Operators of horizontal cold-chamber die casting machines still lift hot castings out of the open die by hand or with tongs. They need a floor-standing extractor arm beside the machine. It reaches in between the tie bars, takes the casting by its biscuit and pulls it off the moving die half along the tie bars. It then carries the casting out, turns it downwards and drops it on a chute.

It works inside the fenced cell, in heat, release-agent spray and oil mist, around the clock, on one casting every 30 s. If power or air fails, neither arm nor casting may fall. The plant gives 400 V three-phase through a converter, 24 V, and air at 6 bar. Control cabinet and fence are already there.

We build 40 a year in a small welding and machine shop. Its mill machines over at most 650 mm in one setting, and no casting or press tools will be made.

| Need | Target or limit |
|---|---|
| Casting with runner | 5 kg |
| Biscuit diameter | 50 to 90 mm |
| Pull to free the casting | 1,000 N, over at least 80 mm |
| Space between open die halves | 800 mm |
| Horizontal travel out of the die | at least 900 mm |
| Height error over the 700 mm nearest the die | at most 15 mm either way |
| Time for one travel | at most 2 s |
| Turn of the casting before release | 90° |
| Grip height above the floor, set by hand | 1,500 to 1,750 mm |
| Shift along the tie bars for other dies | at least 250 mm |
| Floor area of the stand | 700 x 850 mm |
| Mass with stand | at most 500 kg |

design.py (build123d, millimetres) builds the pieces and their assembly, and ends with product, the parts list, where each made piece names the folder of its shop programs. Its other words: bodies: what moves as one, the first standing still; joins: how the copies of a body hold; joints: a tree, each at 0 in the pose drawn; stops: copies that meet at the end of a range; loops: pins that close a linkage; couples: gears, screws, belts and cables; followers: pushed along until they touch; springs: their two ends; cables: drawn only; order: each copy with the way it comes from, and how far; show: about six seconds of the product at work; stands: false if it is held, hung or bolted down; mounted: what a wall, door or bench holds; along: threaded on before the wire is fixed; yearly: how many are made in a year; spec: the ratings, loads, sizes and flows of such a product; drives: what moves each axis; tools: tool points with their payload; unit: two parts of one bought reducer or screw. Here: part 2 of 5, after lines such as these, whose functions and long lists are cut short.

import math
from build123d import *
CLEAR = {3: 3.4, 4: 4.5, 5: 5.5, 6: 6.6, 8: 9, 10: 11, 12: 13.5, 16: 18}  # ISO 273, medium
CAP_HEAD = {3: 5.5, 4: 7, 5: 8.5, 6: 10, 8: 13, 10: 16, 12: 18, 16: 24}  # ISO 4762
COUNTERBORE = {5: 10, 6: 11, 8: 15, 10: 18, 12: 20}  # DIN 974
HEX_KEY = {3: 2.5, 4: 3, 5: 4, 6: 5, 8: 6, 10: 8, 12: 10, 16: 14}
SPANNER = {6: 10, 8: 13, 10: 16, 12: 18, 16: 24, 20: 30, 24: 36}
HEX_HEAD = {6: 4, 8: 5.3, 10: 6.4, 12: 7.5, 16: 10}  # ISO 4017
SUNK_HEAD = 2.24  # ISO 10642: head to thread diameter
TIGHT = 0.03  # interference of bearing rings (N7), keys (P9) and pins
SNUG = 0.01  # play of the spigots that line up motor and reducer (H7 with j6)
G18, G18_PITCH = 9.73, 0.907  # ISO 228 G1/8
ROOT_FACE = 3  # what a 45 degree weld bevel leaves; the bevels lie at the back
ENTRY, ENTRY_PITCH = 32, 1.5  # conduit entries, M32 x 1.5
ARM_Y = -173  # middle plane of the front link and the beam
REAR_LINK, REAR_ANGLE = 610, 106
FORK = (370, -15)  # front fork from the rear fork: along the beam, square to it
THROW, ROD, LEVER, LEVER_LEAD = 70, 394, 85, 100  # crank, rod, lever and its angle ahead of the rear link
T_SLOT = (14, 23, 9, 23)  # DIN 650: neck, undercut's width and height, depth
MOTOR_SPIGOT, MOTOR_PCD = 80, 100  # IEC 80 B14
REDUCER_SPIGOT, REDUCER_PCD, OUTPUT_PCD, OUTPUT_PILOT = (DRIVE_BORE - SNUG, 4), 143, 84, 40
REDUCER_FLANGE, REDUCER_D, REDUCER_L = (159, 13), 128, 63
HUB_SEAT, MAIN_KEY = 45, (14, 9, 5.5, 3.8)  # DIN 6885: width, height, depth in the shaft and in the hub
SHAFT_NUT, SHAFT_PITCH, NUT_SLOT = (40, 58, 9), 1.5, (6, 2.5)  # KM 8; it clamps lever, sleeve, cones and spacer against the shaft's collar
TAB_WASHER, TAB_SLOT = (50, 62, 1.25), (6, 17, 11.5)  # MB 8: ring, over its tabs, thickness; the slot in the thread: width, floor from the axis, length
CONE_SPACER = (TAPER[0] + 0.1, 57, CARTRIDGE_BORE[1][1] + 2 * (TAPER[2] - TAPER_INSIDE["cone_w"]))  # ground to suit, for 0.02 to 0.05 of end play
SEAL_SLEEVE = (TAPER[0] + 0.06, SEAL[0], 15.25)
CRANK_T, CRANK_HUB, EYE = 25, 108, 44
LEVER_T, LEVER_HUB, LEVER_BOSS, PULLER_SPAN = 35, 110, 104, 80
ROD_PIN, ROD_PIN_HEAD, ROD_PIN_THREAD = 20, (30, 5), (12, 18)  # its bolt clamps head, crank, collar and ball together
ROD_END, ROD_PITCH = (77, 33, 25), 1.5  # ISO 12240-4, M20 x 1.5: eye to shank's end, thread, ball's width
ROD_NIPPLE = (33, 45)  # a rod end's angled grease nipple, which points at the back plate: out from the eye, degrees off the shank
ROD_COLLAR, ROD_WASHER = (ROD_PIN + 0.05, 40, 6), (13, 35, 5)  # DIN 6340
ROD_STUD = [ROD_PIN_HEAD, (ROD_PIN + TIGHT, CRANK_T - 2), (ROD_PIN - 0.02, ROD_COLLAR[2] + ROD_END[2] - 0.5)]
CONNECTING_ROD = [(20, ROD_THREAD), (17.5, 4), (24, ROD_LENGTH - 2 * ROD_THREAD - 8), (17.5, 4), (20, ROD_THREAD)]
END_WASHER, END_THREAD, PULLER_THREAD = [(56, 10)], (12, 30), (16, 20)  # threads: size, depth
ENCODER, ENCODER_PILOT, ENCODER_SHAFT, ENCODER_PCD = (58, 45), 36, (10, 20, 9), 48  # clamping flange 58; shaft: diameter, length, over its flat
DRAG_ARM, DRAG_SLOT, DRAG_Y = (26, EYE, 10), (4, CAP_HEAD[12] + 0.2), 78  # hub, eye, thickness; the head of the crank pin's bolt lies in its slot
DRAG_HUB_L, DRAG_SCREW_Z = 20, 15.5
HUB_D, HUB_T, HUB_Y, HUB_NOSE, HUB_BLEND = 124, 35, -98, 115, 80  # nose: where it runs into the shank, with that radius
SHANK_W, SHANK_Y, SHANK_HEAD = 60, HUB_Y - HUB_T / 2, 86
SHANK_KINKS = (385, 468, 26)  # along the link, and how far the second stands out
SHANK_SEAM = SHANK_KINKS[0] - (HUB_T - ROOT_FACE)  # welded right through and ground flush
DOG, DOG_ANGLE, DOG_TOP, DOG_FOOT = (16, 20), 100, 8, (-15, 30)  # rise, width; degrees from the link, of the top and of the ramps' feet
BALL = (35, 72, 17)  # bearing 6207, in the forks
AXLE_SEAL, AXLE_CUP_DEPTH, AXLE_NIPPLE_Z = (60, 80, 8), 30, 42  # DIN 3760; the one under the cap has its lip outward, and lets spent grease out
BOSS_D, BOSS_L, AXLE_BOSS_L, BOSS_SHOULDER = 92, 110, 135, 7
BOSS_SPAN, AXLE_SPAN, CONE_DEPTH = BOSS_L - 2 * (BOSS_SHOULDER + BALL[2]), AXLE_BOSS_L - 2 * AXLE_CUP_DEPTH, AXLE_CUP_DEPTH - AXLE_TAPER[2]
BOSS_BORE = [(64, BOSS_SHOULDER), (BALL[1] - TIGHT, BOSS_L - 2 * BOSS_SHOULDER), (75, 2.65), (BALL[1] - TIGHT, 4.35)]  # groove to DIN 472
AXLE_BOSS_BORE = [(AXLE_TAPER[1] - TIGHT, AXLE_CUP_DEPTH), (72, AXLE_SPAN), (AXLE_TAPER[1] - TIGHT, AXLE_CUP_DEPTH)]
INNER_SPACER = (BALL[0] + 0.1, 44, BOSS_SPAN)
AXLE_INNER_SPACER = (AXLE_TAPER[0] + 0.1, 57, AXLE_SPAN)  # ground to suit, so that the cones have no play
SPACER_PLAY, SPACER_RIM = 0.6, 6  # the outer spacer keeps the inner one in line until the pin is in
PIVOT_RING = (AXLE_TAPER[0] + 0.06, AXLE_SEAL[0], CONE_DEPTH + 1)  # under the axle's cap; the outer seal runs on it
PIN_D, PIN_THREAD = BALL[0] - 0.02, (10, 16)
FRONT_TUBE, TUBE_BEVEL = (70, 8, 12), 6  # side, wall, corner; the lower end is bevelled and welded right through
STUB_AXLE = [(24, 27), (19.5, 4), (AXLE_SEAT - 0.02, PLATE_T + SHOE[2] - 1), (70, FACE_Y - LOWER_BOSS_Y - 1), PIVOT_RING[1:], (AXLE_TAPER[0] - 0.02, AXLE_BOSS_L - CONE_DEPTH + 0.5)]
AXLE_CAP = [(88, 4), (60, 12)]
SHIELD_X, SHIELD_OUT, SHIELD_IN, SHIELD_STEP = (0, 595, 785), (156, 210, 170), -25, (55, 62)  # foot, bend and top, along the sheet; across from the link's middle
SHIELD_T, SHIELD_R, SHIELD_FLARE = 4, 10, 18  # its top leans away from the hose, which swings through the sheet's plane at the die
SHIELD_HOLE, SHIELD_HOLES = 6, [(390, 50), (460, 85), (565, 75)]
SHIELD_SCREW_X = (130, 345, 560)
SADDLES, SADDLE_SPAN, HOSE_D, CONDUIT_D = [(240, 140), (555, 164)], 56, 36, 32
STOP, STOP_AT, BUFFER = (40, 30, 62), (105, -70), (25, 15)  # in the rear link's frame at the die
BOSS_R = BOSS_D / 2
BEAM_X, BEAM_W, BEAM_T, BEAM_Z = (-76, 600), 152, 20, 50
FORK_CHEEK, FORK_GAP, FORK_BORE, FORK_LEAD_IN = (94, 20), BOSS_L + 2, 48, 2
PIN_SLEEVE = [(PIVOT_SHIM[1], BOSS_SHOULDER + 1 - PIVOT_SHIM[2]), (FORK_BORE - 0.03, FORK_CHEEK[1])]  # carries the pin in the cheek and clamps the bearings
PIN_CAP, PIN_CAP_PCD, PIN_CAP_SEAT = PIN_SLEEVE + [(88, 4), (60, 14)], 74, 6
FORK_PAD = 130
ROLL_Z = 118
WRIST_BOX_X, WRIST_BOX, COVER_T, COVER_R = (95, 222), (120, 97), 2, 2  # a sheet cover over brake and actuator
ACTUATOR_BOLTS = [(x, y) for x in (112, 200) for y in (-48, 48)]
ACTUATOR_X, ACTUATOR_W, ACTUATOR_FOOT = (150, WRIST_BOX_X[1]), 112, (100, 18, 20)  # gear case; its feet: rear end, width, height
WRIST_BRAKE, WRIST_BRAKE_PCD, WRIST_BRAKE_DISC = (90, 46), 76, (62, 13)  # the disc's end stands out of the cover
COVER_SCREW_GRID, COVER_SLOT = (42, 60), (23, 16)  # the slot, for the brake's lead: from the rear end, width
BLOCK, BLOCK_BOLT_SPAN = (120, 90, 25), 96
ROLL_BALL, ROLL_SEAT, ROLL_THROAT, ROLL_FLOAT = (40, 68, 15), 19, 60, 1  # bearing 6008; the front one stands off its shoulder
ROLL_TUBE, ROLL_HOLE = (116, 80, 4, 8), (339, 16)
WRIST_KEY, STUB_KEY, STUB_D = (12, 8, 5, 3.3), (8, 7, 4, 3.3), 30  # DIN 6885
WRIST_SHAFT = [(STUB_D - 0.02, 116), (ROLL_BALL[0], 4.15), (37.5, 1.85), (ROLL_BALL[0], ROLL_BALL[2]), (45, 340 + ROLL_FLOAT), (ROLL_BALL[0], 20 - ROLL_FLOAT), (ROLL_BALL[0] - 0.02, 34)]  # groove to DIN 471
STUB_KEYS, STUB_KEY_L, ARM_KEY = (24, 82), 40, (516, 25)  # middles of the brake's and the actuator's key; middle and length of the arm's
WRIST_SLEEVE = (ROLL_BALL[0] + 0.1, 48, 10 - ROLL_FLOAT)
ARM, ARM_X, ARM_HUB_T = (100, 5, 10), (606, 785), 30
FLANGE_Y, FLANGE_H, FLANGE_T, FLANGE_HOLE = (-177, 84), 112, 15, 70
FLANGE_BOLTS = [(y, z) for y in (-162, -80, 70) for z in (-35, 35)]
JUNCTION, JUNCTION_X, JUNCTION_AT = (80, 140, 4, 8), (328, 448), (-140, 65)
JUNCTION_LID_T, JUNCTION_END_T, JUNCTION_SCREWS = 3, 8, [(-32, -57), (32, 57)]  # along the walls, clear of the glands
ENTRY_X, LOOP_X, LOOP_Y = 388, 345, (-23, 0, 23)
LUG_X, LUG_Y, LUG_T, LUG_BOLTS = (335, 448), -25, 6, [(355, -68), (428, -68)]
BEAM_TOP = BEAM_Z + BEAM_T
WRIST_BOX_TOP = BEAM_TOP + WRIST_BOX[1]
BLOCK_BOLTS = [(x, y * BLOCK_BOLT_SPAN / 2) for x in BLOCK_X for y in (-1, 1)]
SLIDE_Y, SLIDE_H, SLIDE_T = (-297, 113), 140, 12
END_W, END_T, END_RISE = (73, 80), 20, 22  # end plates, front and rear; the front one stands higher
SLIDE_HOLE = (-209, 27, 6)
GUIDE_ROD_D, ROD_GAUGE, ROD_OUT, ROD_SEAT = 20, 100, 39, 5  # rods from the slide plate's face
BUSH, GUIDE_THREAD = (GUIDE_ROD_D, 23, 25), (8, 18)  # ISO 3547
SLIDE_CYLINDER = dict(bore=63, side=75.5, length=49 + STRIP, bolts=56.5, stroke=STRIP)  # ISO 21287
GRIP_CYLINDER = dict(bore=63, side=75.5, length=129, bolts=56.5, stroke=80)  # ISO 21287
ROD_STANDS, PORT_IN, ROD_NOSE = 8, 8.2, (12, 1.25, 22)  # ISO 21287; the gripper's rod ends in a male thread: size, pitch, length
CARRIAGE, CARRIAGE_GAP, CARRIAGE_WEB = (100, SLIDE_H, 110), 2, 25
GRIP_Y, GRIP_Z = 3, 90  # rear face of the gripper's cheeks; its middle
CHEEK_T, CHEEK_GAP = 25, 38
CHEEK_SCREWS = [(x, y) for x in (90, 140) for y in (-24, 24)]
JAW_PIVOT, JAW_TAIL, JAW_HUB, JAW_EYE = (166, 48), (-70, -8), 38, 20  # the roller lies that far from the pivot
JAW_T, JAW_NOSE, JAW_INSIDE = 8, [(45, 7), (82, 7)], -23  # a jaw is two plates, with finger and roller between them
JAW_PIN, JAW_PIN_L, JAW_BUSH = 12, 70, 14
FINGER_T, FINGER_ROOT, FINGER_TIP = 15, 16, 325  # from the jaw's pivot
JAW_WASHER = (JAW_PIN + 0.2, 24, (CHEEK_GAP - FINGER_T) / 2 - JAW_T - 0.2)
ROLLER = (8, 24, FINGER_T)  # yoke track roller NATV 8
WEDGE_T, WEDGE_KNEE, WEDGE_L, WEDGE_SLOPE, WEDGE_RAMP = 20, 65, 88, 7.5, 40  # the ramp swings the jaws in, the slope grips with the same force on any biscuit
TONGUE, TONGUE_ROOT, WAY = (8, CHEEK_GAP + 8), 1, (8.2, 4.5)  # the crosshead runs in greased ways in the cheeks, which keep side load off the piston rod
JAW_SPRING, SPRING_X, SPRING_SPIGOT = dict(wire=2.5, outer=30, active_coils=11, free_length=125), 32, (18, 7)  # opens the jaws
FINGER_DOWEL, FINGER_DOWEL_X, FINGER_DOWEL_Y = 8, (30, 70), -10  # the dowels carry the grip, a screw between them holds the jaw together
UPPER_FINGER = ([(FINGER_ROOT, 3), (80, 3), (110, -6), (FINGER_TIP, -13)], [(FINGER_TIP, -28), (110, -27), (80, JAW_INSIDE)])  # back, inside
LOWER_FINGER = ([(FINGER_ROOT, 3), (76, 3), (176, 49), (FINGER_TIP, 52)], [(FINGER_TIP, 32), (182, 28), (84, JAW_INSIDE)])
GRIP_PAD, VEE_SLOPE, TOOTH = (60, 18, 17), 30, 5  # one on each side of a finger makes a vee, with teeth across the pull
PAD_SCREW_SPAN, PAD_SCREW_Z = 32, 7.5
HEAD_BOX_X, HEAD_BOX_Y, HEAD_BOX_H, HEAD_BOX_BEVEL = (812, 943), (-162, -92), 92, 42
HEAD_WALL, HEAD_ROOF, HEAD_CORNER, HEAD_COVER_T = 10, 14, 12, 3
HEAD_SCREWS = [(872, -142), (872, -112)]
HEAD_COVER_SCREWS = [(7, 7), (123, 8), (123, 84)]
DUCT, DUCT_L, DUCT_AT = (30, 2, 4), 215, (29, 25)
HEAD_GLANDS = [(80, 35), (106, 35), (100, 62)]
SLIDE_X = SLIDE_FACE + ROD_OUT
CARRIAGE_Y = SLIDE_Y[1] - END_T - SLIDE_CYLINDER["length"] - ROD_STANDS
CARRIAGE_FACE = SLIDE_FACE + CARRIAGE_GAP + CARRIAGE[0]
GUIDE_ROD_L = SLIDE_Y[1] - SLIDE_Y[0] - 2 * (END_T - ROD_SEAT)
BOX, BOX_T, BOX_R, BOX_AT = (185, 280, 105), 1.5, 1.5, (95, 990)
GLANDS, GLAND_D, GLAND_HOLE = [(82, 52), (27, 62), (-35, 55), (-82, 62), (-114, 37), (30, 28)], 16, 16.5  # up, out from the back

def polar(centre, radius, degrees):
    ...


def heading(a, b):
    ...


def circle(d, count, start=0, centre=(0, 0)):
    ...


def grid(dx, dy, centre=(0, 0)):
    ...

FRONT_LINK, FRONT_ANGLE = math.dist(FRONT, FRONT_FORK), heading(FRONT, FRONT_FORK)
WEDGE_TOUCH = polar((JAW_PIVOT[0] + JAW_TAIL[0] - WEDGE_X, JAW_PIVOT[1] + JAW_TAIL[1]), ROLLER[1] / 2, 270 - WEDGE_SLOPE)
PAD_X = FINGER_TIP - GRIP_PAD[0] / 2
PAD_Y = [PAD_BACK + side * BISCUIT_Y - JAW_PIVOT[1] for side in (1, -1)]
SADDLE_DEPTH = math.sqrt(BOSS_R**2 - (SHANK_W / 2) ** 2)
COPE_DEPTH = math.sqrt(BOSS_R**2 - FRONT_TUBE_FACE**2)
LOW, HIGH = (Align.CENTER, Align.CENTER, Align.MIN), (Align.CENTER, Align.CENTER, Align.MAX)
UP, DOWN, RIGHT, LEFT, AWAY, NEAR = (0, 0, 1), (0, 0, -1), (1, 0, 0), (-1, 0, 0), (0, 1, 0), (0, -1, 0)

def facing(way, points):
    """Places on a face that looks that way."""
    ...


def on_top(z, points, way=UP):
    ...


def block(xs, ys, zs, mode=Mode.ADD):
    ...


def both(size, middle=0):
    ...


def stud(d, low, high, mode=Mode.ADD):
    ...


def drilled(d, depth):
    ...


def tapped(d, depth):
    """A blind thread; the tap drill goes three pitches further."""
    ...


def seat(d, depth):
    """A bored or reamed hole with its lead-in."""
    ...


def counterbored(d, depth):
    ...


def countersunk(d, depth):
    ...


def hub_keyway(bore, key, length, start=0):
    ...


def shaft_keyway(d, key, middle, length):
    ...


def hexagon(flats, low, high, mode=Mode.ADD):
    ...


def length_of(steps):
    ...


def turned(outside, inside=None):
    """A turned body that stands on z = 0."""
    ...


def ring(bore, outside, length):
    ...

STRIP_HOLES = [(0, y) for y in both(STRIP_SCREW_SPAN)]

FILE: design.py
def make_cone_spacer():
    return ring(*CONE_SPACER)


def make_seal_sleeve():
    return ring(*SEAL_SLEEVE)


def end_disc(steps):
    with BuildPart() as disc:
        turned(steps)
        with on_top(length_of(steps), [(0, 0)]):
            countersunk(12, length_of(steps))
    return disc.part


def make_end_washer():
    return end_disc(END_WASHER)


def tapered_arm(hub, length, eye, angle=0):
    """Two circles joined by their tangents."""
    lean = math.degrees(math.acos((hub - eye) / 2 / length))
    tip = polar((0, 0), length, angle)
    with BuildSketch() as outline:
        Circle(hub / 2)
        with Locations(tip):
            Circle(eye / 2)
        Polygon(polar((0, 0), hub / 2, angle - lean), polar(tip, eye / 2, angle - lean), polar(tip, eye / 2, angle + lean), polar((0, 0), hub / 2, angle + lean), align=None)
    return outline.sketch


def make_lever():
    """Its keyway lies along x, in line with the link's."""
    pin = polar((0, 0), LEVER, -LEVER_LEAD)
    with BuildPart() as lever:
        extrude(Plane.XY.offset(LEVER_T - CRANK_T) * tapered_arm(LEVER_HUB, LEVER, EYE, -LEVER_LEAD), amount=CRANK_T)
        stud(LEVER_BOSS, 0, LEVER_T - CRANK_T)
        with on_top(0, [(0, 0)], DOWN):
            seat(HUB_SEAT, LEVER_T)
        hub_keyway(HUB_SEAT, MAIN_KEY, LEVER_T)
        with on_top(LEVER_T - CRANK_T, [pin], DOWN):
            seat(ROD_PIN, CRANK_T)
        with on_top(0, circle(PULLER_SPAN, 2, 45), DOWN):
            drilled(10, LEVER_T)  # M10, for the puller
    return lever.part


def make_crank():
    with BuildPart() as crank:
        extrude(tapered_arm(CRANK_HUB, THROW, EYE), amount=CRANK_T)
        with on_top(CRANK_T, [(0, 0)]):
            seat(OUTPUT_PILOT, CRANK_T)
        with on_top(CRANK_T, circle(OUTPUT_PCD, 6, 30)):
            counterbored(8, CRANK_T)
        with on_top(CRANK_T, [(THROW, 0)]):
            seat(ROD_PIN, CRANK_T)
    return crank.part


def make_connecting_rod():
    with BuildPart() as rod:
        turned(CONNECTING_ROD)
    return rod.part


def make_rod_pin():
    with BuildPart() as pin:
        turned(ROD_STUD)
        with on_top(length_of(ROD_STUD), [(0, 0)]):
            tapped(*ROD_PIN_THREAD)
    return pin.part


def make_rod_collar():
    return ring(*ROD_COLLAR)


def make_drag_arm():
    """The crank pin turns the encoder by it; the slot keeps any offset off the encoder's bearings."""
    hub, eye, thickness = DRAG_ARM
    with BuildPart() as arm:
        with BuildSketch():
            add(tapered_arm(hub, THROW, eye))
            with Locations((THROW, 0)):
                SlotCenterToCenter(*DRAG_SLOT, mode=Mode.SUBTRACT)
        extrude(amount=thickness)
        stud(hub, thickness, DRAG_HUB_L)
        with on_top(DRAG_HUB_L, [(0, 0)]):
            seat(ENCODER_SHAFT[0], DRAG_HUB_L)
        with facing(LEFT, [(-hub / 2, 0, DRAG_SCREW_Z)]):
            drilled(4, hub / 2 - 3)  # M4
    return arm.part


# ================================================================ links and pivots
def make_link_hub():
    """The hub and the rear link's straight run, in one plate."""
    nose = (HUB_NOSE, SHANK_W / 2)
    touch = polar((0, 0), HUB_D / 2, heading((0, 0), nose) + math.degrees(math.acos(HUB_D / 2 / math.hypot(*nose))))
    with BuildPart() as hub:
        with BuildSketch() as outline:
            Circle(HUB_D / 2)
            side = [touch, nose, (SHANK_SEAM, SHANK_W / 2)]
            Polygon(*[(x, -y) for x, y in side], *side[::-1], align=None)
            fillet(outline.vertices().filter_by_position(Axis.X, HUB_NOSE - 1, HUB_NOSE + 1), HUB_BLEND)
        extrude(amount=HUB_T)
        with on_top(0, [(0, 0)], DOWN):
            seat(HUB_SEAT, HUB_T)
        hub_keyway(HUB_SEAT, MAIN_KEY, HUB_T)
        with facing((*polar((0, 0), 1, DOG_ANGLE), 0), [(*polar((0, 0), HUB_D / 2, DOG_ANGLE), HUB_Y - SHANK_Y)]):
            tapped(6, 16)
    return hub.part


def shank_outline():
    """Along the rear link, and out from the middle of its lower run; the head is cranked into the beam's plane."""
    first, second, out = SHANK_KINKS
    end, head, half = REAR_LINK - SADDLE_DEPTH, SHANK_Y - ARM_Y, HUB_T / 2
    back, face = [(first, -half), (second, out - half), (end, head - SHANK_HEAD / 2)], [(end, head + SHANK_HEAD / 2), (second, out + half), (first, half)]
    return [(SHANK_SEAM, half - ROOT_FACE), *back, *face, (SHANK_SEAM, half)]


def make_link_shank():
    with BuildPart() as shank:
        with BuildSketch():
            Polygon(*shank_outline(), align=None)
        extrude(amount=SHANK_W)
        with facing(AWAY, [(REAR_LINK, 2 * SHANK_HEAD, SHANK_W / 2)]):
            drilled(BOSS_D, 3 * SHANK_HEAD)  # saddle for the boss
    return shank.part


def make_switch_dog():
    inner, outer = HUB_D / 2, HUB_D / 2 + DOG[0]
    with BuildPart() as dog:
        with BuildSketch():
            back, ramp = [[polar((0, 0), r, angle) for r, angle in ((inner - 5, foot), (inner + 3, foot), (outer, top), (outer + 5, top))] for foot, top in zip(DOG_FOOT, both(2 * DOG_TOP))]
            Polygon(*back, *ramp[::-1], align=None)
            Circle(outer, mode=Mode.INTERSECT)
            Circle(inner, mode=Mode.SUBTRACT)
        extrude(amount=DOG[1])
        with facing(RIGHT, [(outer, 0, DOG[1] / 2)]):
            counterbored(6, DOG[0] + 1)
    return dog.part


def make_pivot_boss():
    with BuildPart() as boss:
        turned([(BOSS_D, BOSS_L)], BOSS_BORE)
    return boss.part


def make_axle_boss():
    with BuildPart() as boss:
        turned([(BOSS_D, AXLE_BOSS_L)], AXLE_BOSS_BORE)
        with facing(LEFT, [(-BOSS_R, 0, AXLE_NIPPLE_Z)]):
            drilled(6, BOSS_R - AXLE_BOSS_BORE[1][0] / 2 + 1)  # M6
    return boss.part


SPACER_RIM_STEP = (BOSS_BORE[0][0], SPACER_RIM)  # its rims touch the outer rings only
OUTER_SPACER = [(BALL[1] - 0.1, BOSS_SPAN)], [SPACER_RIM_STEP, (INNER_SPACER[1] + SPACER_PLAY, BOSS_SPAN - 2 * SPACER_RIM), SPACER_RIM_STEP]


def make_outer_spacer():
    with BuildPart() as spacer:
        turned(*OUTER_SPACER)
    return spacer.part


def make_axle_inner_spacer():
    return ring(*AXLE_INNER_SPACER)


def make_inner_spacer():
    return ring(*INNER_SPACER)


def make_pivot_ring():
    return ring(*PIVOT_RING)


def box_section(width, height, wall, corner):
    with BuildSketch() as section:
        RectangleRounded(width, height, corner)
        RectangleRounded(width - 2 * wall, height - 2 * wall, corner - wall, mode=Mode.SUBTRACT)
    return section.sketch


def make_front_tube():
    """Along x from the lower pivot, coped to both bosses."""
    side, wall, corner = FRONT_TUBE
    with BuildPart() as tube:
        extrude(Plane.YZ.offset(COPE_DEPTH) * box_section(side, side, wall, corner), amount=FRONT_LINK - 2 * COPE_DEPTH)
        with on_top(side / 2, [(0, 0), (FRONT_LINK, 0)]):
            drilled(BOSS_D, side)
        for z, way in ((side / 2, UP), (-side / 2, DOWN)):
            with on_top(z, [(0, 0)], way):
                Cone(BOSS_R, BOSS_R + TUBE_BEVEL, TUBE_BEVEL, align=HIGH, mode=Mode.SUBTRACT)
        with facing(NEAR, [(x, -side / 2, 0) for x in SHIELD_SCREW_X]):
            drilled(5, wall)  # M5
    return tube.part


def make_stub_axle():
    with BuildPart() as axle:
        turned(STUB_AXLE)
        with on_top(length_of(STUB_AXLE), [(0, 0)]):
            tapped(*END_THREAD)
    return axle.part


def make_axle_cap():
    return end_disc(AXLE_CAP)


SADDLE_SCREWS = [(x, y) for x, middle in SADDLES for y in both(SADDLE_SPAN, middle)]


def shield_outline():
    """The sheet before it is bent."""
    with BuildSketch() as outline:
        Polygon((SHIELD_X[0], SHIELD_STEP[1]), SHIELD_STEP, (SHIELD_STEP[0], SHIELD_IN), (SHIELD_X[2], SHIELD_IN), (SHIELD_X[2], SHIELD_OUT[2]),
                *[(x, SHIELD_OUT[1]) for x in both(4 * SHIELD_R, SHIELD_X[1])[::-1]], (SHIELD_X[0], SHIELD_OUT[0]), align=None)
        fillet([corner for corner in outline.vertices() if corner.Y < SHIELD_OUT[1]], 4)
    return outline.sketch


SHIELD_BEND = math.radians(SHIELD_FLARE) * (SHIELD_R + 0.43 * SHIELD_T)  # what the bend takes of the sheet


def make_hose_shield():
    """Along x from the lower pivot, y out from the link's middle; the hose lies on z = 0."""
    start, end = both(SHIELD_BEND, SHIELD_X[1])
    hinge_line = Axis((start, 0, SHIELD_T + SHIELD_R), NEAR)
    flat = split(shield_outline(), Plane.YZ.offset(start), keep=Keep.BOTTOM)
    top = split(shield_outline(), Plane.YZ.offset(end), keep=Keep.TOP).moved(Pos(-SHIELD_BEND, 0)).rotate(hinge_line, SHIELD_FLARE)
    with BuildPart() as shield:
        extrude(flat, amount=SHIELD_T, dir=UP)
        revolve(shield.faces().sort_by(Axis.X)[-1], hinge_line, SHIELD_FLARE)
        extrude(top, amount=SHIELD_T, dir=Vector(UP).rotate(Axis.Y, -SHIELD_FLARE))
        for points, d in (([(x, 0) for x in SHIELD_SCREW_X], CLEAR[5]), (SADDLE_SCREWS, 4), (SHIELD_HOLES, SHIELD_HOLE)):  # saddles M4
            with on_top(SHIELD_T, points):
                drilled(d, SHIELD_T)
    return shield.part


# ================================================================ beam and wrist
def make_beam_plate():
    with BuildPart() as plate:
        block(BEAM_X, both(BEAM_W), (0, BEAM_T))
        for points, d in ((ACTUATOR_BOLTS, CLEAR[8]), (BLOCK_BOLTS, CLEAR[10])):
            with on_top(BEAM_T, points):
                drilled(d, BEAM_T)
        with on_top(BEAM_T, LUG_BOLTS):
            tapped(6, 13)
    return plate.part


def make_fork_pad():
    with BuildPart() as pad:
        Box(FORK_PAD, BEAM_W, -FORK[1], align=LOW)
    return pad.part


def make_fork_cheek():
    width, thickness = FORK_CHEEK
    with BuildPart() as cheek:
        with BuildSketch() as outline:
            with Locations((0, (BEAM_Z - width / 2) / 2)):
                Rectangle(width, BEAM_Z + width / 2)
            fillet(outline.vertices().group_by(Axis.Y)[0], 3)
        extrude(amount=thickness)
        with BuildSketch(Plane.YZ):  # leads the boss into the fork
            with Locations((-width / 2, 0)):
                RegularPolygon(FORK_LEAD_IN, 4)
        extrude(amount=width, both=True, mode=Mode.SUBTRACT)
        with on_top(thickness, [(0, 0)]):
            seat(FORK_BORE, thickness)
        with on_top(thickness, circle(PIN_CAP_PCD, 4, 45)):
            drilled(5, thickness)  # M5
    return cheek.part


PIVOT_PIN = [(PIN_D, BEAM_W + 2 * PIN_CAP_SEAT - 1)]  # floats between its caps


def make_pivot_pin():
    with BuildPart() as pin:
        turned(PIVOT_PIN)
        with on_top(length_of(PIVOT_PIN), [(0, 0)]):
            tapped(*PIN_THREAD)  # for the puller
    return pin.part


def make_pin_cap():
    with BuildPart() as cap:
        turned(PIN_CAP)
        with on_top(0, [(0, 0)], DOWN):
            seat(BALL[0], length_of(PIN_SLEEVE) + PIN_CAP_SEAT)
        with on_top(length_of(PIN_CAP[:3]), circle(PIN_CAP_PCD, 4, 45)):
            drilled(CLEAR[5], PIN_CAP[2][1])
    return cap.part


def make_bearing_block():
    """About the wrist's axis; the seat opens to +z."""
    foot = BEAM_TOP - ROLL_Z
    with BuildPart() as part:
        block(both(BLOCK[0]), (foot, foot + BLOCK[1]), (0, BLOCK[2]))
        with on_top(BLOCK[2], [(0, 0)]):
            seat(ROLL_BALL[1] - TIGHT, ROLL_SEAT)
            drilled(ROLL_THROAT, BLOCK[2])
        with facing(NEAR, [(x, foot, BLOCK[2] / 2) for x in both(BLOCK_BOLT_SPAN)]):
            tapped(10, 20)
    return part.part


ROLL_TUBE_X = (ACTUATOR_X[1] + BLOCK[2], BEAM_X[1] - BLOCK[2])


def make_roll_tube():
    with BuildPart() as tube:
        extrude(Plane.YZ.offset(ROLL_TUBE_X[0]) * box_section(*ROLL_TUBE), amount=ROLL_TUBE_X[1] - ROLL_TUBE_X[0])
        with facing(NEAR, [(ROLL_HOLE[0], -ROLL_TUBE[0] / 2, 0)]):
            drilled(ROLL_HOLE[1], ROLL_TUBE[2])  # vent
    return tube.part


def make_wrist_shaft():
    with BuildPart() as shaft:
        turned(WRIST_SHAFT)
        for middle in STUB_KEYS:
            shaft_keyway(STUB_D, STUB_KEY, middle, STUB_KEY_L)
        shaft_keyway(ROLL_BALL[0], WRIST_KEY, *ARM_KEY)
        with on_top(length_of(WRIST_SHAFT), [(0, 0)]):
            tapped(*END_THREAD)
    return shaft.part


def make_wrist_sleeve():
    return ring(*WRIST_SLEEVE)


COVER_L, COVER_H, COVER_FAR_L = WRIST_BOX_X[1] - WRIST_BOX_X[0], WRIST_BOX[1] - 0.5, ACTUATOR_X[0] - WRIST_BOX_X[0] - 2
COVER_SCREWS = grid(*COVER_SCREW_GRID, (sum(ACTUATOR_X) / 2 - WRIST_BOX_X[0], 0))


def cover_outline(inset):
    """Across the wrist cover, from its roof, that far inside its skin."""
    with BuildSketch() as outline:
        with Locations((0, inset)):
            Rectangle(WRIST_BOX[0] - 2 * inset, COVER_H - inset, align=(Align.CENTER, Align.MIN))
        fillet(outline.vertices().group_by(Axis.Y)[0], COVER_R + COVER_T - inset)
    return outline.sketch


def make_wrist_cover():
    """It lies on its roof, with x from its rear end; the far side, at -y, stops short of the actuator's barrel."""
    far = (-WRIST_BOX[0] / 2, COVER_T + COVER_R - WRIST_BOX[0] / 2)
    with BuildPart() as cover:
        extrude(Plane.YZ * (cover_outline(0) - cover_outline(COVER_T)), amount=COVER_L)
        block((COVER_FAR_L, COVER_L), far, (0, COVER_H), Mode.SUBTRACT)
        block((COVER_SLOT[0], COVER_L), far, both(COVER_SLOT[1], WRIST_BOX_TOP - ROLL_Z), Mode.SUBTRACT)
        with on_top(COVER_T, COVER_SCREWS):
            drilled(CLEAR[4], COVER_T)
    return cover.part


def make_wrist_cover_end():
    with BuildPart() as end:
        extrude(cover_outline(COVER_T), amount=COVER_T)
        with on_top(COVER_T, [(0, WRIST_BOX_TOP - ROLL_Z)]):
            drilled(WRIST_BRAKE_DISC[0] + 2, COVER_T)
    return end.part


def make_arm_hub():
    with BuildPart() as hub:
        with BuildSketch():
            RectangleRounded(ARM[0], ARM[0], ARM[2])
        extrude(amount=ARM_HUB_T)
        with on_top(0, [(0, 0)], DOWN):
            seat(ROLL_BALL[0], ARM_HUB_T)
        hub_keyway(ROLL_BALL[0], WRIST_KEY, ARM_HUB_T)
    return hub.part


ARM_TUBE_L = ARM_X[1] - ARM_X[0] - ARM_HUB_T - FLANGE_T


def make_arm_tube():
    with BuildPart() as tube:
        extrude(box_section(ARM[0], *ARM), amount=ARM_TUBE_L)
    return tube.part


def make_arm_flange():
    with BuildPart() as flange:
        with BuildSketch():
            with Locations((sum(FLANGE_Y) / 2, 0)):
                RectangleRounded(FLANGE_Y[1] - FLANGE_Y[0], FLANGE_H, 4)
            Circle(FLANGE_HOLE / 2, mode=Mode.SUBTRACT)  # passes the end washer and its screw
        extrude(amount=FLANGE_T)
        with on_top(FLANGE_T, FLANGE_BOLTS):
            drilled(CLEAR[8], FLANGE_T)
    return flange.part


LOOP_GLANDS = [(LOOP_X, y) for y in LOOP_Y]


def make_junction_box():
    half, wall = JUNCTION[1] / 2, JUNCTION[2]
    with BuildPart() as box:
        extrude(Plane.YZ.offset(JUNCTION_X[0]) * box_section(*JUNCTION), amount=JUNCTION_X[1] - JUNCTION_X[0])
        with on_top(half, [(ENTRY_X, 0)]):
            drilled(ENTRY, wall)
        with on_top(half, LOOP_GLANDS):
            drilled(GLAND_D, wall)  # M16 x 1.5
        with on_top(-half, [(ENTRY_X, 0)], DOWN):
            drilled(ENTRY, wall)
    return box.part


def junction_plate(thickness, *holes):
    with BuildPart() as plate:
        with BuildSketch():
            RectangleRounded(*JUNCTION[:2], JUNCTION[3])
        extrude(amount=thickness)
        for points, d in holes:
            with on_top(thickness, points):
                drilled(d, thickness)
    return plate.part


def make_junction_end():
    return junction_plate(JUNCTION_END_T, (JUNCTION_SCREWS, 6), (STRIP_HOLES, 3))  # M6, M3


def make_junction_lid():
    return junction_plate(JUNCTION_LID_T, (JUNCTION_SCREWS, CLEAR[6]))


def make_junction_lug():
    with BuildPart() as lug:
        block(LUG_X, (JUNCTION_AT[0] + JUNCTION[0] / 2, LUG_Y), (0, LUG_T))
        with on_top(LUG_T, LUG_BOLTS):
            drilled(CLEAR[6], LUG_T)
    return lug.part


# ================================================================ stripping slide
END_SCREWS = [(y, z) for y in (SLIDE_Y[0] + END_T / 2, SLIDE_Y[1] - END_T / 2) for z in both(ROD_GAUGE)]
RODS = [(0, y) for y in both(ROD_GAUGE)]


def make_slide_plate():
    with BuildPart() as plate:
        block(SLIDE_Y, both(SLIDE_H), (0, SLIDE_T))
        with on_top(SLIDE_T, FLANGE_BOLTS):
            drilled(8, SLIDE_T)  # M8
        with on_top(0, END_SCREWS, DOWN):
            countersunk(8, SLIDE_T)
        with on_top(SLIDE_T, [SLIDE_HOLE[:2]]):
            drilled(SLIDE_HOLE[2], SLIDE_T)
    return plate.part


def end_plate(width, rise):
    """About the slide's axis; z runs toward the fingers."""
    block((-ROD_OUT, width - ROD_OUT), (-SLIDE_H / 2, SLIDE_H / 2 + rise), (0, END_T))
    with facing(LEFT, [(-ROD_OUT, y, END_T / 2) for _, y in RODS]):
        tapped(8, 16)


def make_front_end_plate():
    with BuildPart() as plate:
        end_plate(END_W[0], END_RISE)
        with on_top(0, RODS, DOWN):
            seat(GUIDE_ROD_D, ROD_SEAT)
        with on_top(END_T, RODS):
            countersunk(8, END_T)
    return plate.part


def make_rear_end_plate():
    with BuildPart() as plate:
        end_plate(END_W[1], 0)
        with on_top(END_T, RODS):
            seat(GUIDE_ROD_D, ROD_SEAT)
        with on_top(0, RODS, DOWN):
            countersunk(8, END_T)
        with on_top(0, grid(SLIDE_CYLINDER["bolts"], SLIDE_CYLINDER["bolts"]), DOWN):
            counterbored(8, END_T)
    return plate.part


def make_guide_rod():
    with BuildPart() as rod:
        turned([(GUIDE_ROD_D, GUIDE_ROD_L)])
        for z, way in ((0, DOWN), (GUIDE_ROD_L, UP)):
            with on_top(z, [(0, 0)], way):
                tapped(*GUIDE_THREAD)
    return rod.part


def make_carriage():
    """About the slide's axis; z runs toward the fingers."""
    face, length = CARRIAGE_FACE - SLIDE_X, CARRIAGE[2]
    with BuildPart() as carriage:
        block((face - CARRIAGE[0], face), both(CARRIAGE[1]), (0, length))
        for z, way in ((0, DOWN), (length, UP)):
            with on_top(z, RODS, way):
                seat(BUSH[1], length)
        with on_top(length, [(0, 0)]):
            drilled(CLEAR[10], length)
            drilled(COUNTERBORE[10], length - CARRIAGE_WEB)
        with facing(RIGHT, [(face, GRIP_Z - ROLL_Z + y, CARRIAGE_Y - GRIP_Y + x) for x, y in CHEEK_SCREWS]):
            tapped(8, 17)
        with facing(AWAY, [(x - SLIDE_X, CARRIAGE[1] / 2, CARRIAGE_Y - y) for x, y in HEAD_SCREWS]):
            tapped(8, 20)
    return carriage.part

HEAD_BOX = (HEAD_BOX_X[1] - HEAD_BOX_X[0], HEAD_BOX_H, HEAD_BOX_Y[1] - HEAD_BOX_Y[0])
HEAD_ENTRY = (HEAD_BOX_BEVEL / 2, HEAD_BOX_H - HEAD_BOX_BEVEL / 2, HEAD_BOX[2] / 2)


def pentagon(wall=0, roof=0):
    length, height, bevel = HEAD_BOX[0], HEAD_BOX_H, HEAD_BOX_BEVEL + wall * math.sqrt(2)
    return [(wall, wall), (length - wall, wall), (length - wall, height - roof), (bevel - roof, height - roof), (wall, height - bevel + wall)]


def make_head_box():
    """Open at z = 0, where the cover and the duct go on."""
    with BuildPart() as box:
        with BuildSketch():
            Polygon(*pentagon(), align=None)
        extrude(amount=HEAD_BOX[2])
        with BuildSketch() as room:
            Polygon(*pentagon(HEAD_WALL, HEAD_ROOF), align=None)
            fillet(room.vertices(), HEAD_CORNER)
        extrude(amount=HEAD_BOX[2] - HEAD_WALL, mode=Mode.SUBTRACT)
        with facing((-1, 1, 0), [HEAD_ENTRY]):
            drilled(ENTRY, 2 * HEAD_WALL)
        with facing(AWAY, [(x - HEAD_BOX_X[0], HEAD_BOX_H, HEAD_BOX_Y[1] - y) for x, y in HEAD_SCREWS]):
            drilled(CLEAR[8], HEAD_BOX_H)  # the screws clamp the floor; the key goes through the roof
        with on_top(0, HEAD_COVER_SCREWS, DOWN):
            tapped(5, 12)
    return box.part


def make_head_cover():
    with BuildPart() as cover:
        with BuildSketch():
            Polygon(*pentagon(), align=None)
            with Locations(DUCT_AT):
                RectangleRounded(DUCT[0] - 2 * DUCT[1], DUCT[0] - 2 * DUCT[1], DUCT[2] - DUCT[1], mode=Mode.SUBTRACT)
            with Locations(*HEAD_GLANDS):
                Circle(GLAND_HOLE / 2, mode=Mode.SUBTRACT)
        extrude(amount=HEAD_COVER_T)
        with on_top(HEAD_COVER_T, HEAD_COVER_SCREWS):
            drilled(CLEAR[5], HEAD_COVER_T)
    return cover.part


def make_trailing_duct():
    with BuildPart() as duct:
        extrude(box_section(DUCT[0], *DUCT), amount=DUCT_L)
    return duct.part


# ================================================================ gripper: x toward the fingers, y up
JAW_PIVOTS = [(JAW_PIVOT[0], side * JAW_PIVOT[1]) for side in (1, -1)]
FINGER_DOWELS, FINGER_SCREWS = [(x, FINGER_DOWEL_Y) for x in FINGER_DOWEL_X], [(sum(FINGER_DOWEL_X) / 2, FINGER_DOWEL_Y)]
CHEEK_L, SPRING_L = JAW_PIVOT[0] + JAW_HUB / 2, 2 * (JAW_PIVOT[1] + JAW_INSIDE)


def gripper_cheek(inside):
    """inside: the height of the face that the jaws run on."""
    rear, half = math.ceil(GRIP_CYLINDER["side"] / 2), GRIP_CYLINDER["bolts"] / 2
    nose = JAW_PIVOT[1] + JAW_HUB / 2 + 3
    with BuildSketch() as outline:
        Polygon((0, -rear), (CHEEK_L, -nose), (CHEEK_L, nose), (0, rear), align=None)
        fillet(outline.vertices().group_by(Axis.X)[-1], JAW_HUB / 2)
    extrude(outline.sketch, amount=CHEEK_T)
    block((0, CHEEK_L), both(WAY[0]), both(2 * WAY[1], inside), Mode.SUBTRACT)
    with facing(LEFT, [(0, y, abs(inside - (half - CHEEK_GAP / 2))) for y in (-half, half)]):
        tapped(6, 15)


def make_inner_cheek():
    with BuildPart() as cheek:
        gripper_cheek(0)
        with on_top(0, CHEEK_SCREWS, DOWN):
            counterbored(8, CHEEK_T)
        with on_top(0, JAW_PIVOTS, DOWN):
            seat(JAW_PIN, JAW_PIN_L - CHEEK_T - CHEEK_GAP)
            drilled(10, CHEEK_T)  # M10
    return cheek.part


def make_outer_cheek():
    with BuildPart() as cheek:
        gripper_cheek(CHEEK_T)
        with on_top(0, JAW_PIVOTS, DOWN):
            seat(JAW_PIN, CHEEK_T)
    return cheek.part


def wedge_outline(stock=0):
    """From the piston rod's end; stock: what the slopes keep for the wheel."""
    rear, knee = [WEDGE_TOUCH[1] + (WEDGE_TOUCH[0] - x) * math.tan(math.radians(WEDGE_SLOPE)) for x in (0, WEDGE_KNEE)]
    ramp = math.tan(math.radians(WEDGE_RAMP))
    side = [(0, rear + stock), (WEDGE_KNEE - stock / (ramp - math.tan(math.radians(WEDGE_SLOPE))), knee + stock * ramp / (ramp - math.tan(math.radians(WEDGE_SLOPE)))),
            (WEDGE_L, knee - (WEDGE_L - WEDGE_KNEE) * ramp)]
    return [(x, -y) for x, y in side] + side[::-1]


def make_crosshead():
    """A wedge that spreads the jaws' rollers."""
    with BuildPart() as head:
        with BuildSketch():
            Polygon(*wedge_outline(), align=None)
        extrude(amount=WEDGE_T / 2, both=True)
        block((0, WEDGE_L), both(TONGUE[0]), both(TONGUE[1]))
        fillet([edge for edge in head.edges().filter_by(Axis.X) if abs(edge.center().Z) < TONGUE[1] / 2 - 1], TONGUE_ROOT)
        d, pitch, length = ROD_NOSE
        with facing(LEFT, [(0, 0, 0)]):
            drilled(d, length + 2 * pitch)
            drilled(round(d - pitch + 0.01, 1), length + 5 * pitch)
    return head.part


def make_jaw():
    """One side plate, about its pivot; y points away from the other jaw."""
    with BuildPart() as jaw:
        with BuildSketch():
            add(tapered_arm(JAW_HUB, math.hypot(*JAW_TAIL), JAW_EYE, heading((0, 0), JAW_TAIL)))
            Polygon((0, -JAW_HUB / 2), (FINGER_ROOT, JAW_INSIDE), (JAW_NOSE[-1][0], JAW_INSIDE), *JAW_NOSE[::-1], polar((0, 0), JAW_HUB / 2, 75), align=None)
        extrude(amount=JAW_T)
        for z, way in ((JAW_T, UP), (0, DOWN)):
            with on_top(z, [(0, 0)], way):
                seat(JAW_BUSH, JAW_T)
        with on_top(JAW_T, FINGER_SCREWS):
            drilled(CLEAR[8], JAW_T)
        with on_top(JAW_T, FINGER_DOWELS + [JAW_TAIL]):
            drilled(FINGER_DOWEL - TIGHT, JAW_T)
    return jaw.part


def make_jaw_washer():
    return ring(*JAW_WASHER)


def make_jaw_spring():
    return make_washer(JAW_SPRING["outer"] - 2 * JAW_SPRING["wire"], JAW_SPRING["outer"], SPRING_L)


def finger(back, inside, pad_y):
    """In its jaw's frame, with a spigot for the spring."""
    with BuildPart() as part:
        with BuildSketch():
            Polygon((FINGER_ROOT, JAW_INSIDE), *(back + inside)[::-1], align=None)
            with Locations((SPRING_X, JAW_INSIDE - SPRING_SPIGOT[1] / 2)):
                Trapezoid(*SPRING_SPIGOT, 70, rotation=180)
        extrude(amount=FINGER_T)
        for points, d in ((FINGER_SCREWS, CLEAR[8]), (FINGER_DOWELS, FINGER_DOWEL + 0.1), ([(x, pad_y - PAD_SCREW_Z) for x in both(PAD_SCREW_SPAN, PAD_X)], CLEAR[6])):
            with on_top(FINGER_T, points):
                drilled(d, FINGER_T)
    return part.part


def make_upper_finger():
    return finger(*UPPER_FINGER, PAD_Y[0])


def make_lower_finger():
    return finger(*LOWER_FINGER, PAD_Y[1])


TEETH_X = [k * TOOTH - GRIP_PAD[0] / 2 for k in range(GRIP_PAD[0] // TOOTH + 1)]  # the gaps between the teeth
TOOTH_DEPTH = TOOTH / 2 * math.sqrt(1 - math.tan(math.radians(VEE_SLOPE)) ** 2)  # as a 90 degree cutter leaves it on the slope


def make_finger_pad():
    """y = 0 lies against the finger, z points at the biscuit; each pad takes the screw of the one opposite."""
    length, width, height = GRIP_PAD
    rise = math.tan(math.radians(VEE_SLOPE))
    with BuildPart() as pad:
        with BuildSketch(Plane.XZ) as teeth:
            Polygon((-length / 2, -width), (length / 2, -width), *[(length / 2 - k * TOOTH / 2, height - TOOTH_DEPTH * (1 - k % 2)) for k in range(2 * len(TEETH_X) - 1)], align=None)
        extrude(teeth.sketch, amount=math.hypot(width, width * rise), dir=(0, 1, rise))
        block(both(length), (0, width), (-2 * width, 0), Mode.SUBTRACT)
        with facing(AWAY, [(PAD_SCREW_SPAN / 2, width, PAD_SCREW_Z)]):
            counterbored(6, width)
        with facing(AWAY, [(-PAD_SCREW_SPAN / 2, width, PAD_SCREW_Z)]):
            drilled(6, width)  # M6
    return pad.part


# ================================================================ standard parts
def make_cap_screw(d, length):
    with BuildPart() as screw:
        stud(d, -length, 0)
        stud(CAP_HEAD[d], 0, d)
        hexagon(HEX_KEY[d], 0.45 * d, d, Mode.SUBTRACT)
    return screw.part


def make_hex_bolt(d, length):
    with BuildPart() as bolt:
        stud(d, -length, 0)
        hexagon(SPANNER[d], 0, HEX_HEAD[d])
    return bolt.part


def make_sunk_screw(d, length):
    with BuildPart() as screw:
        stud(d, -length, 0)
        Cone(d / 2, SUNK_HEAD * d / 2, (SUNK_HEAD - 1) * d / 2, align=HIGH)
        hexagon(HEX_KEY[d - 2], -0.44 * d, 0, Mode.SUBTRACT)
    return screw.part


def make_set_screw(d, length):
    with BuildPart() as screw:
        stud(d, -length, 0)
        hexagon(d / 2, -min(0.6 * d, 0.4 * length), 0, Mode.SUBTRACT)
    return screw.part


def make_weld_stud():
    """M6 x 16, with a flange for the tag to lie on."""
    with BuildPart() as part:
        stud(13, 0, 1)
        stud(6, 1, 16)
    return part.part


def make_tapping_screw():
    """ST4.2 x 9.5, pan head."""
    with BuildPart() as screw:
        with BuildSketch(Plane.XZ):
            Polygon((0, -9.5), (0.4, -9.5), (2.1, -6.1), (2.1, 0), (4, 0), (4, 2), (2.6, 3.5), (0, 3.5), align=None)
        revolve(axis=Axis.Z)
    return screw.part


def make_button_screw(d, length):
    head = 10.5 if d == 6 else 1.9 * d
    with BuildPart() as screw:
        with BuildSketch(Plane.XZ):
            Polygon((0, -length), (d / 2, -length), (d / 2, 0), (head / 2, 0), (head / 2, 0.1 * d), (0.4 * head, 0.35 * d), (0.22 * head, 0.55 * d), (0, 0.55 * d), align=None)
        revolve(axis=Axis.Z)
        hexagon(0.6 * d, 0.2 * d, d, Mode.SUBTRACT)
    return screw.part


def make_shoulder_screw(d, length, thread, thread_length, head):
    with BuildPart() as screw:
        stud(thread, -length - thread_length, -length)
        stud(d - 0.02, -length, 0)
        stud(head[0], 0, head[1])
        hexagon(d / 2, head[1] / 2, head[1], Mode.SUBTRACT)
    return screw.part


def make_nut(d, height, flats=None):
    with BuildPart() as nut:
        hexagon(flats or SPANNER[d], 0, height)
        stud(d, 0, height, Mode.SUBTRACT)
    return nut.part


def make_washer(bore, outside, thickness):
    with BuildPart() as washer:
        stud(outside, 0, thickness)
        stud(bore, 0, thickness, Mode.SUBTRACT)
    return washer.part


def make_dowel(d, length):
    with BuildPart() as dowel:
        turned([(d, length)])
    return dowel.part


def make_t_nut():
    """DIN 508, M12 x 14; its shoulders lie at z = 0."""
    with BuildPart() as nut:
        block(both(22), both(22), (-8, 0))
        block(both(T_SLOT[0] - 0.3), both(22), (0, 8))
        stud(12, -8, 8, Mode.SUBTRACT)
    return nut.part


def make_key(key, length):
    """DIN 6885 A: along z, lying on x = 0."""
    with BuildPart() as part:
        with BuildSketch(Plane.YZ):
            SlotOverall(length, key[0], rotation=90)
        extrude(amount=key[1])
    return part.part


def make_circlip(bore, outside, thickness):
    with BuildPart() as clip:
        stud(outside, 0, thickness)
        stud(bore, 0, thickness, Mode.SUBTRACT)
        block((0, outside), both(0.15 * bore), (0, thickness), Mode.SUBTRACT)
    return clip.part


def make_shaft_nut():
    bore, outside, width = SHAFT_NUT
    with BuildPart() as nut:
        turned([(outside, width)], [(bore, width)])
        with PolarLocations(outside / 2, 4):
            Box(2 * NUT_SLOT[1], NUT_SLOT[0], width, align=LOW, mode=Mode.SUBTRACT)
    return nut.part


def make_tab_washer():
    """Its inner tab lies in the shaft's slot, and one of its thirteen outer tabs is turned up into the nut's."""
    ring_d, over, t = TAB_WASHER
    tab, root = NUT_SLOT[0] - 0.2, SHAFT_NUT[1] / 2 - NUT_SLOT[1] + 0.1
    with BuildPart() as washer:
        with BuildSketch():
            Circle(ring_d / 2)
            with PolarLocations(over / 4, 12, 360 / 13, 360 * 12 / 13):
                Rectangle(over / 2, tab)
            Circle(SHAFT_NUT[0] / 2 + 0.05, mode=Mode.SUBTRACT)
        extrude(amount=t)
        block((TAB_SLOT[1] + 0.5, root + t), both(tab), (0, t))
        block((root, root + t), both(tab), (0, t + over / 2 - root))
    return washer.part


def make_standoff():
    length = BOX[2] - BOX_T
    with BuildPart() as post:
        hexagon(SPANNER[6], 0, length)
        stud(6, -9, 0)
        stud(6, length - 14, length, Mode.SUBTRACT)
    return post.part


# ================================================================ bearings and seals
def make_inner_ring(bore, outside, width):
    with BuildPart() as part:
        turned([(bore + 0.3 * (outside - bore), width)], [(bore, width)])
    return part.part


def make_outer_ring(bore, outside, width):
    """With its balls and seals, which stand back from the faces."""
    with BuildPart() as part:
        turned([(outside, width)], [(outside - 0.26 * (outside - bore), 1.2), (bore + 0.3 * (outside - bore) + 0.1, width - 2.4), (outside - 0.26 * (outside - bore), 1.2)])
    return part.part


def make_bearing_cup(size, cup_w, angle, apex, **_):
    slope = math.tan(math.radians(angle))
    with BuildPart() as cup:
        turned([(size[1], cup_w)])
        Cone(0.04 - apex * slope, 0.04 + (cup_w - apex) * slope, cup_w, align=LOW, mode=Mode.SUBTRACT)
    return cup.part


def make_bearing_cone(size, cone_w, angle, lean, apex, rollers, **_):
    bore, back, half = size[0] / 2, size[2], math.radians(angle - lean)
    slope = math.tan(math.radians(lean) - half)
    low, high, long = back - 0.87 * cone_w, back - 0.19 * cone_w, 0.64 * cone_w
    small, large, middle = (low - apex) * slope + 0.3, (high - apex) * slope + 0.3, ((low + high) / 2 - apex) / math.cos(math.radians(lean)) - 0.1
    with BuildPart() as cone:
        with BuildSketch(Plane.XZ):
            Polygon((bore, back - cone_w), (small, back - cone_w), (small, low), (large, high), (large + 3, high), (large + 3, back), (bore + 1.5, back), (bore, back - 1.5), align=None)
        revolve(axis=Axis.Z)
        with Locations(*[Rot(0, 0, 360 * k / rollers) * Pos(0, 0, apex) * Rot(0, lean, 0) * Pos(0, 0, middle) for k in range(rollers)]):
            Cone((middle - long / 2) * math.tan(half), (middle + long / 2) * math.tan(half), long)
    return cone.part


def make_shaft_seal(bore, outside, width):
    r, outer = bore / 2, outside / 2
    with BuildPart() as seal:
        with BuildSketch(Plane.XZ):
            Polygon((r + 1, 0), (outer, 0), (outer, width), (outer - 3, width), (outer - 3, 2.5), (r + 3.5, 2.5), (r + 3.5, width - 1), (r + 1, width - 1), (r, width - 2), (r, width - 3), (r + 1, 3), align=None)
        revolve(axis=Axis.Z)
    return seal.part


def make_bush(bore, outside, length):
    with BuildPart() as bush:
        stud(outside, 0, length)
        stud(bore + 0.05, 0, length, Mode.SUBTRACT)
    return bush.part


def make_roller_core():
    """Inner ring and side washers of the track roller."""
    bore, _, width = ROLLER
    with BuildPart() as core:
        stud(19, *both(width))
        stud(19, *both(width - 3), Mode.SUBTRACT)
        stud(12, *both(width))
        stud(bore + 0.02, *both(width), Mode.SUBTRACT)
    return core.part


def make_roller_ring():
    """With its needles."""
    _, outside, width = ROLLER
    with BuildPart() as part:
        stud(outside, *both(width - 1))
        stud(19.1, *both(width), Mode.SUBTRACT)
        stud(19.1, *both(width - 3.1))
        stud(12.06, *both(width), Mode.SUBTRACT)
    return part.part


ROD_BALL = 34.9


def make_rod_end():
    """The ball's bore runs along z, the shank along x."""
    with BuildPart() as end:
        Cylinder(23, 18)
        with Locations(Plane.YZ.location):
            stud(27.5, 22, ROD_END[0])
            stud(20, ROD_END[0] - ROD_END[1], ROD_END[0], Mode.SUBTRACT)
        elbow = polar((0, 0), ROD_NIPPLE[0], -ROD_NIPPLE[1])
        with facing((*elbow, 0), [(0, 0, 0)]):  # grease nipple
            stud(8, 22, ROD_NIPPLE[0] + 4)
        with on_top(0, [elbow]):
            stud(4.5, 0, 8)
            with Locations((0, 0, 9.3)):
                Sphere(3.2)
        Sphere(ROD_BALL / 2 + 0.03, mode=Mode.SUBTRACT)
    return end.part


def make_rod_end_ball():
    with BuildPart() as ball:
        Sphere(ROD_BALL / 2)
        Box(ROD_BALL, ROD_BALL, ROD_END[2], mode=Mode.INTERSECT)
        Cylinder(ROD_PIN / 2, ROD_END[2], mode=Mode.SUBTRACT)
    return ball.part


def make_grease_nipple():
    with BuildPart() as nipple:
        stud(6, -5.5, 0)
        hexagon(7, 0, 3)
        stud(4.5, 3, 6)
        with Locations((0, 0, 7.3)):
            Sphere(3.2)
    return nipple.part


def make_buffer():
    with BuildPart() as buffer:
        stud(BUFFER[0], 0, BUFFER[1])
        fillet(buffer.edges().sort_by(Axis.Z)[-1], 3)
        stud(6, -16, 0)
    return buffer.part


# ================================================================ motor, brake and reducer
MOTOR_L, MOTOR_SHAFT, MOTOR_KEY, ROTOR = 205, (19, 40), (6, 6, 3.5, 2.8), (75, 50, 150)  # IEC 80; z runs away from the flange
BRAKE, BRAKE_PCD, BRAKE_DISC, BRAKE_HUB = (128, 48.4), 112, (100, 9), (34, 20)
TERMINALS = (90, 40)


def make_motor_stator():
    with BuildPart() as stator:
        stud(MOTOR_SPIGOT - SNUG, -3, 0)
        stud(120, 0, 16)
        stud(134, 16, MOTOR_L)
        with Locations((0, 0, 26)):
            with PolarLocations(71, 19, -45, 270, endpoint=True):
                Box(14, 3, MOTOR_L - 46, align=LOW)  # fins
        block(both(TERMINALS[0]), (-45, -118), (TERMINALS[1], sum(TERMINALS)))
        stud(MOTOR_SHAFT[0] + 1.1, -3, MOTOR_L, Mode.SUBTRACT)
        stud(ROTOR[0] + 0.6, ROTOR[1] - 0.1, ROTOR[2] + 0.1, Mode.SUBTRACT)
        with on_top(0, circle(MOTOR_PCD, 4, 45), DOWN):
            drilled(6, 14)
        with on_top(MOTOR_L, circle(BRAKE_PCD, 3, 90)):
            drilled(6, 15)
    return stator.part


def make_motor_rotor():
    end = MOTOR_L + BRAKE[1] + 2
    with BuildPart() as rotor:
        stud(MOTOR_SHAFT[0], -MOTOR_SHAFT[1], end)
        stud(MOTOR_SHAFT[0] + 1, 0, MOTOR_L)
        stud(*ROTOR)
        block(both(12), both(12), (end, end + 12))  # square for the hand crank
        for zs in ((5 - MOTOR_SHAFT[1], -5), (MOTOR_L + 2, MOTOR_L + BRAKE_HUB[1] - 2)):  # keys
            block((0, MOTOR_SHAFT[0] / 2 + MOTOR_KEY[1] - MOTOR_KEY[2]), both(MOTOR_KEY[0]), zs)
    return rotor.part


def make_brake_body():
    """Coil body and armature, on three sleeves."""
    with BuildPart() as body:
        stud(BRAKE[0], BRAKE_DISC[1] + 0.1, BRAKE[1])
        with on_top(0, circle(BRAKE_PCD, 3, 90)):
            stud(10, 0, BRAKE[1])
            stud(6.4, 0, BRAKE[1], Mode.SUBTRACT)
        stud(BRAKE_HUB[0] + 1, 0, BRAKE[1], Mode.SUBTRACT)
    return body.part


def make_brake_disc():
    with BuildPart() as disc:
        stud(BRAKE_DISC[0], 0.1, BRAKE_DISC[1])
        stud(BRAKE_HUB[0], 0.1, BRAKE_HUB[1])
        stud(MOTOR_SHAFT[0], 0, BRAKE_HUB[1], Mode.SUBTRACT)
        hub_keyway(MOTOR_SHAFT[0], MOTOR_KEY, BRAKE_HUB[1])
    return disc.part


OUTPUT_D, INPUT_D = 104, 34


def make_reducer_case():
    with BuildPart() as case:
        stud(REDUCER_SPIGOT[0], -REDUCER_SPIGOT[1], 0)
        stud(REDUCER_FLANGE[0], 0, REDUCER_FLANGE[1])
        stud(REDUCER_D, REDUCER_FLANGE[1], REDUCER_L - 6)
        stud(OUTPUT_D + 0.1, 4, REDUCER_L, Mode.SUBTRACT)
        stud(OUTPUT_D + 4.1, 10, 20, Mode.SUBTRACT)  # race of the output bearing
        stud(INPUT_D + 0.1, -REDUCER_SPIGOT[1], 4, Mode.SUBTRACT)
        with on_top(REDUCER_FLANGE[1], circle(REDUCER_PCD, 8, 22.5)):
            drilled(CLEAR[8], REDUCER_FLANGE[1])
    return case.part


def make_reducer_output():
    with BuildPart() as flange:
        stud(OUTPUT_D, 4.1, REDUCER_L)
        stud(OUTPUT_D + 4, 10.05, 19.95)
        stud(OUTPUT_PILOT - 0.02, REDUCER_L, REDUCER_L + 6)
        stud(INPUT_D + 0.1, 0, 40.1, Mode.SUBTRACT)
        stud(INPUT_D + 10.1, 0, 24.1, Mode.SUBTRACT)
        with on_top(REDUCER_L, circle(OUTPUT_PCD, 6, 30)):
            drilled(8, 18)
    return flange.part


def make_reducer_input():
    with BuildPart() as hub:
        stud(INPUT_D, -16, 40)
        stud(INPUT_D + 10, 4.1, 24)  # eccentrics
        stud(MOTOR_SHAFT[0], -16, 22, Mode.SUBTRACT)
        hub_keyway(MOTOR_SHAFT[0], MOTOR_KEY, 38, -16)
    return hub.part


# ================================================================ air
PISTON_ROD, END_CAP, PISTON = 16, 17, 10


def make_cylinder_body(bore, side, length, bolts, stroke):
    """Rear face on z = 0, ports toward +x."""
    with BuildPart() as body:
        with BuildSketch():
            RectangleRounded(side, side, 0.1 * side)
        extrude(amount=length)
        stud(bore, END_CAP, END_CAP + PISTON + stroke, Mode.SUBTRACT)
        stud(PISTON_ROD + 0.1, END_CAP, length, Mode.SUBTRACT)
        with on_top(length, grid(bolts, bolts)):
            drilled(6.8, length)
        with on_top(0, grid(bolts, bolts), DOWN):
            drilled(8, 16)
        with facing(RIGHT, [(side / 2, 0, z) for z in (PORT_IN, length - PORT_IN)]):
            drilled(G18, 7.5)
    return body.part
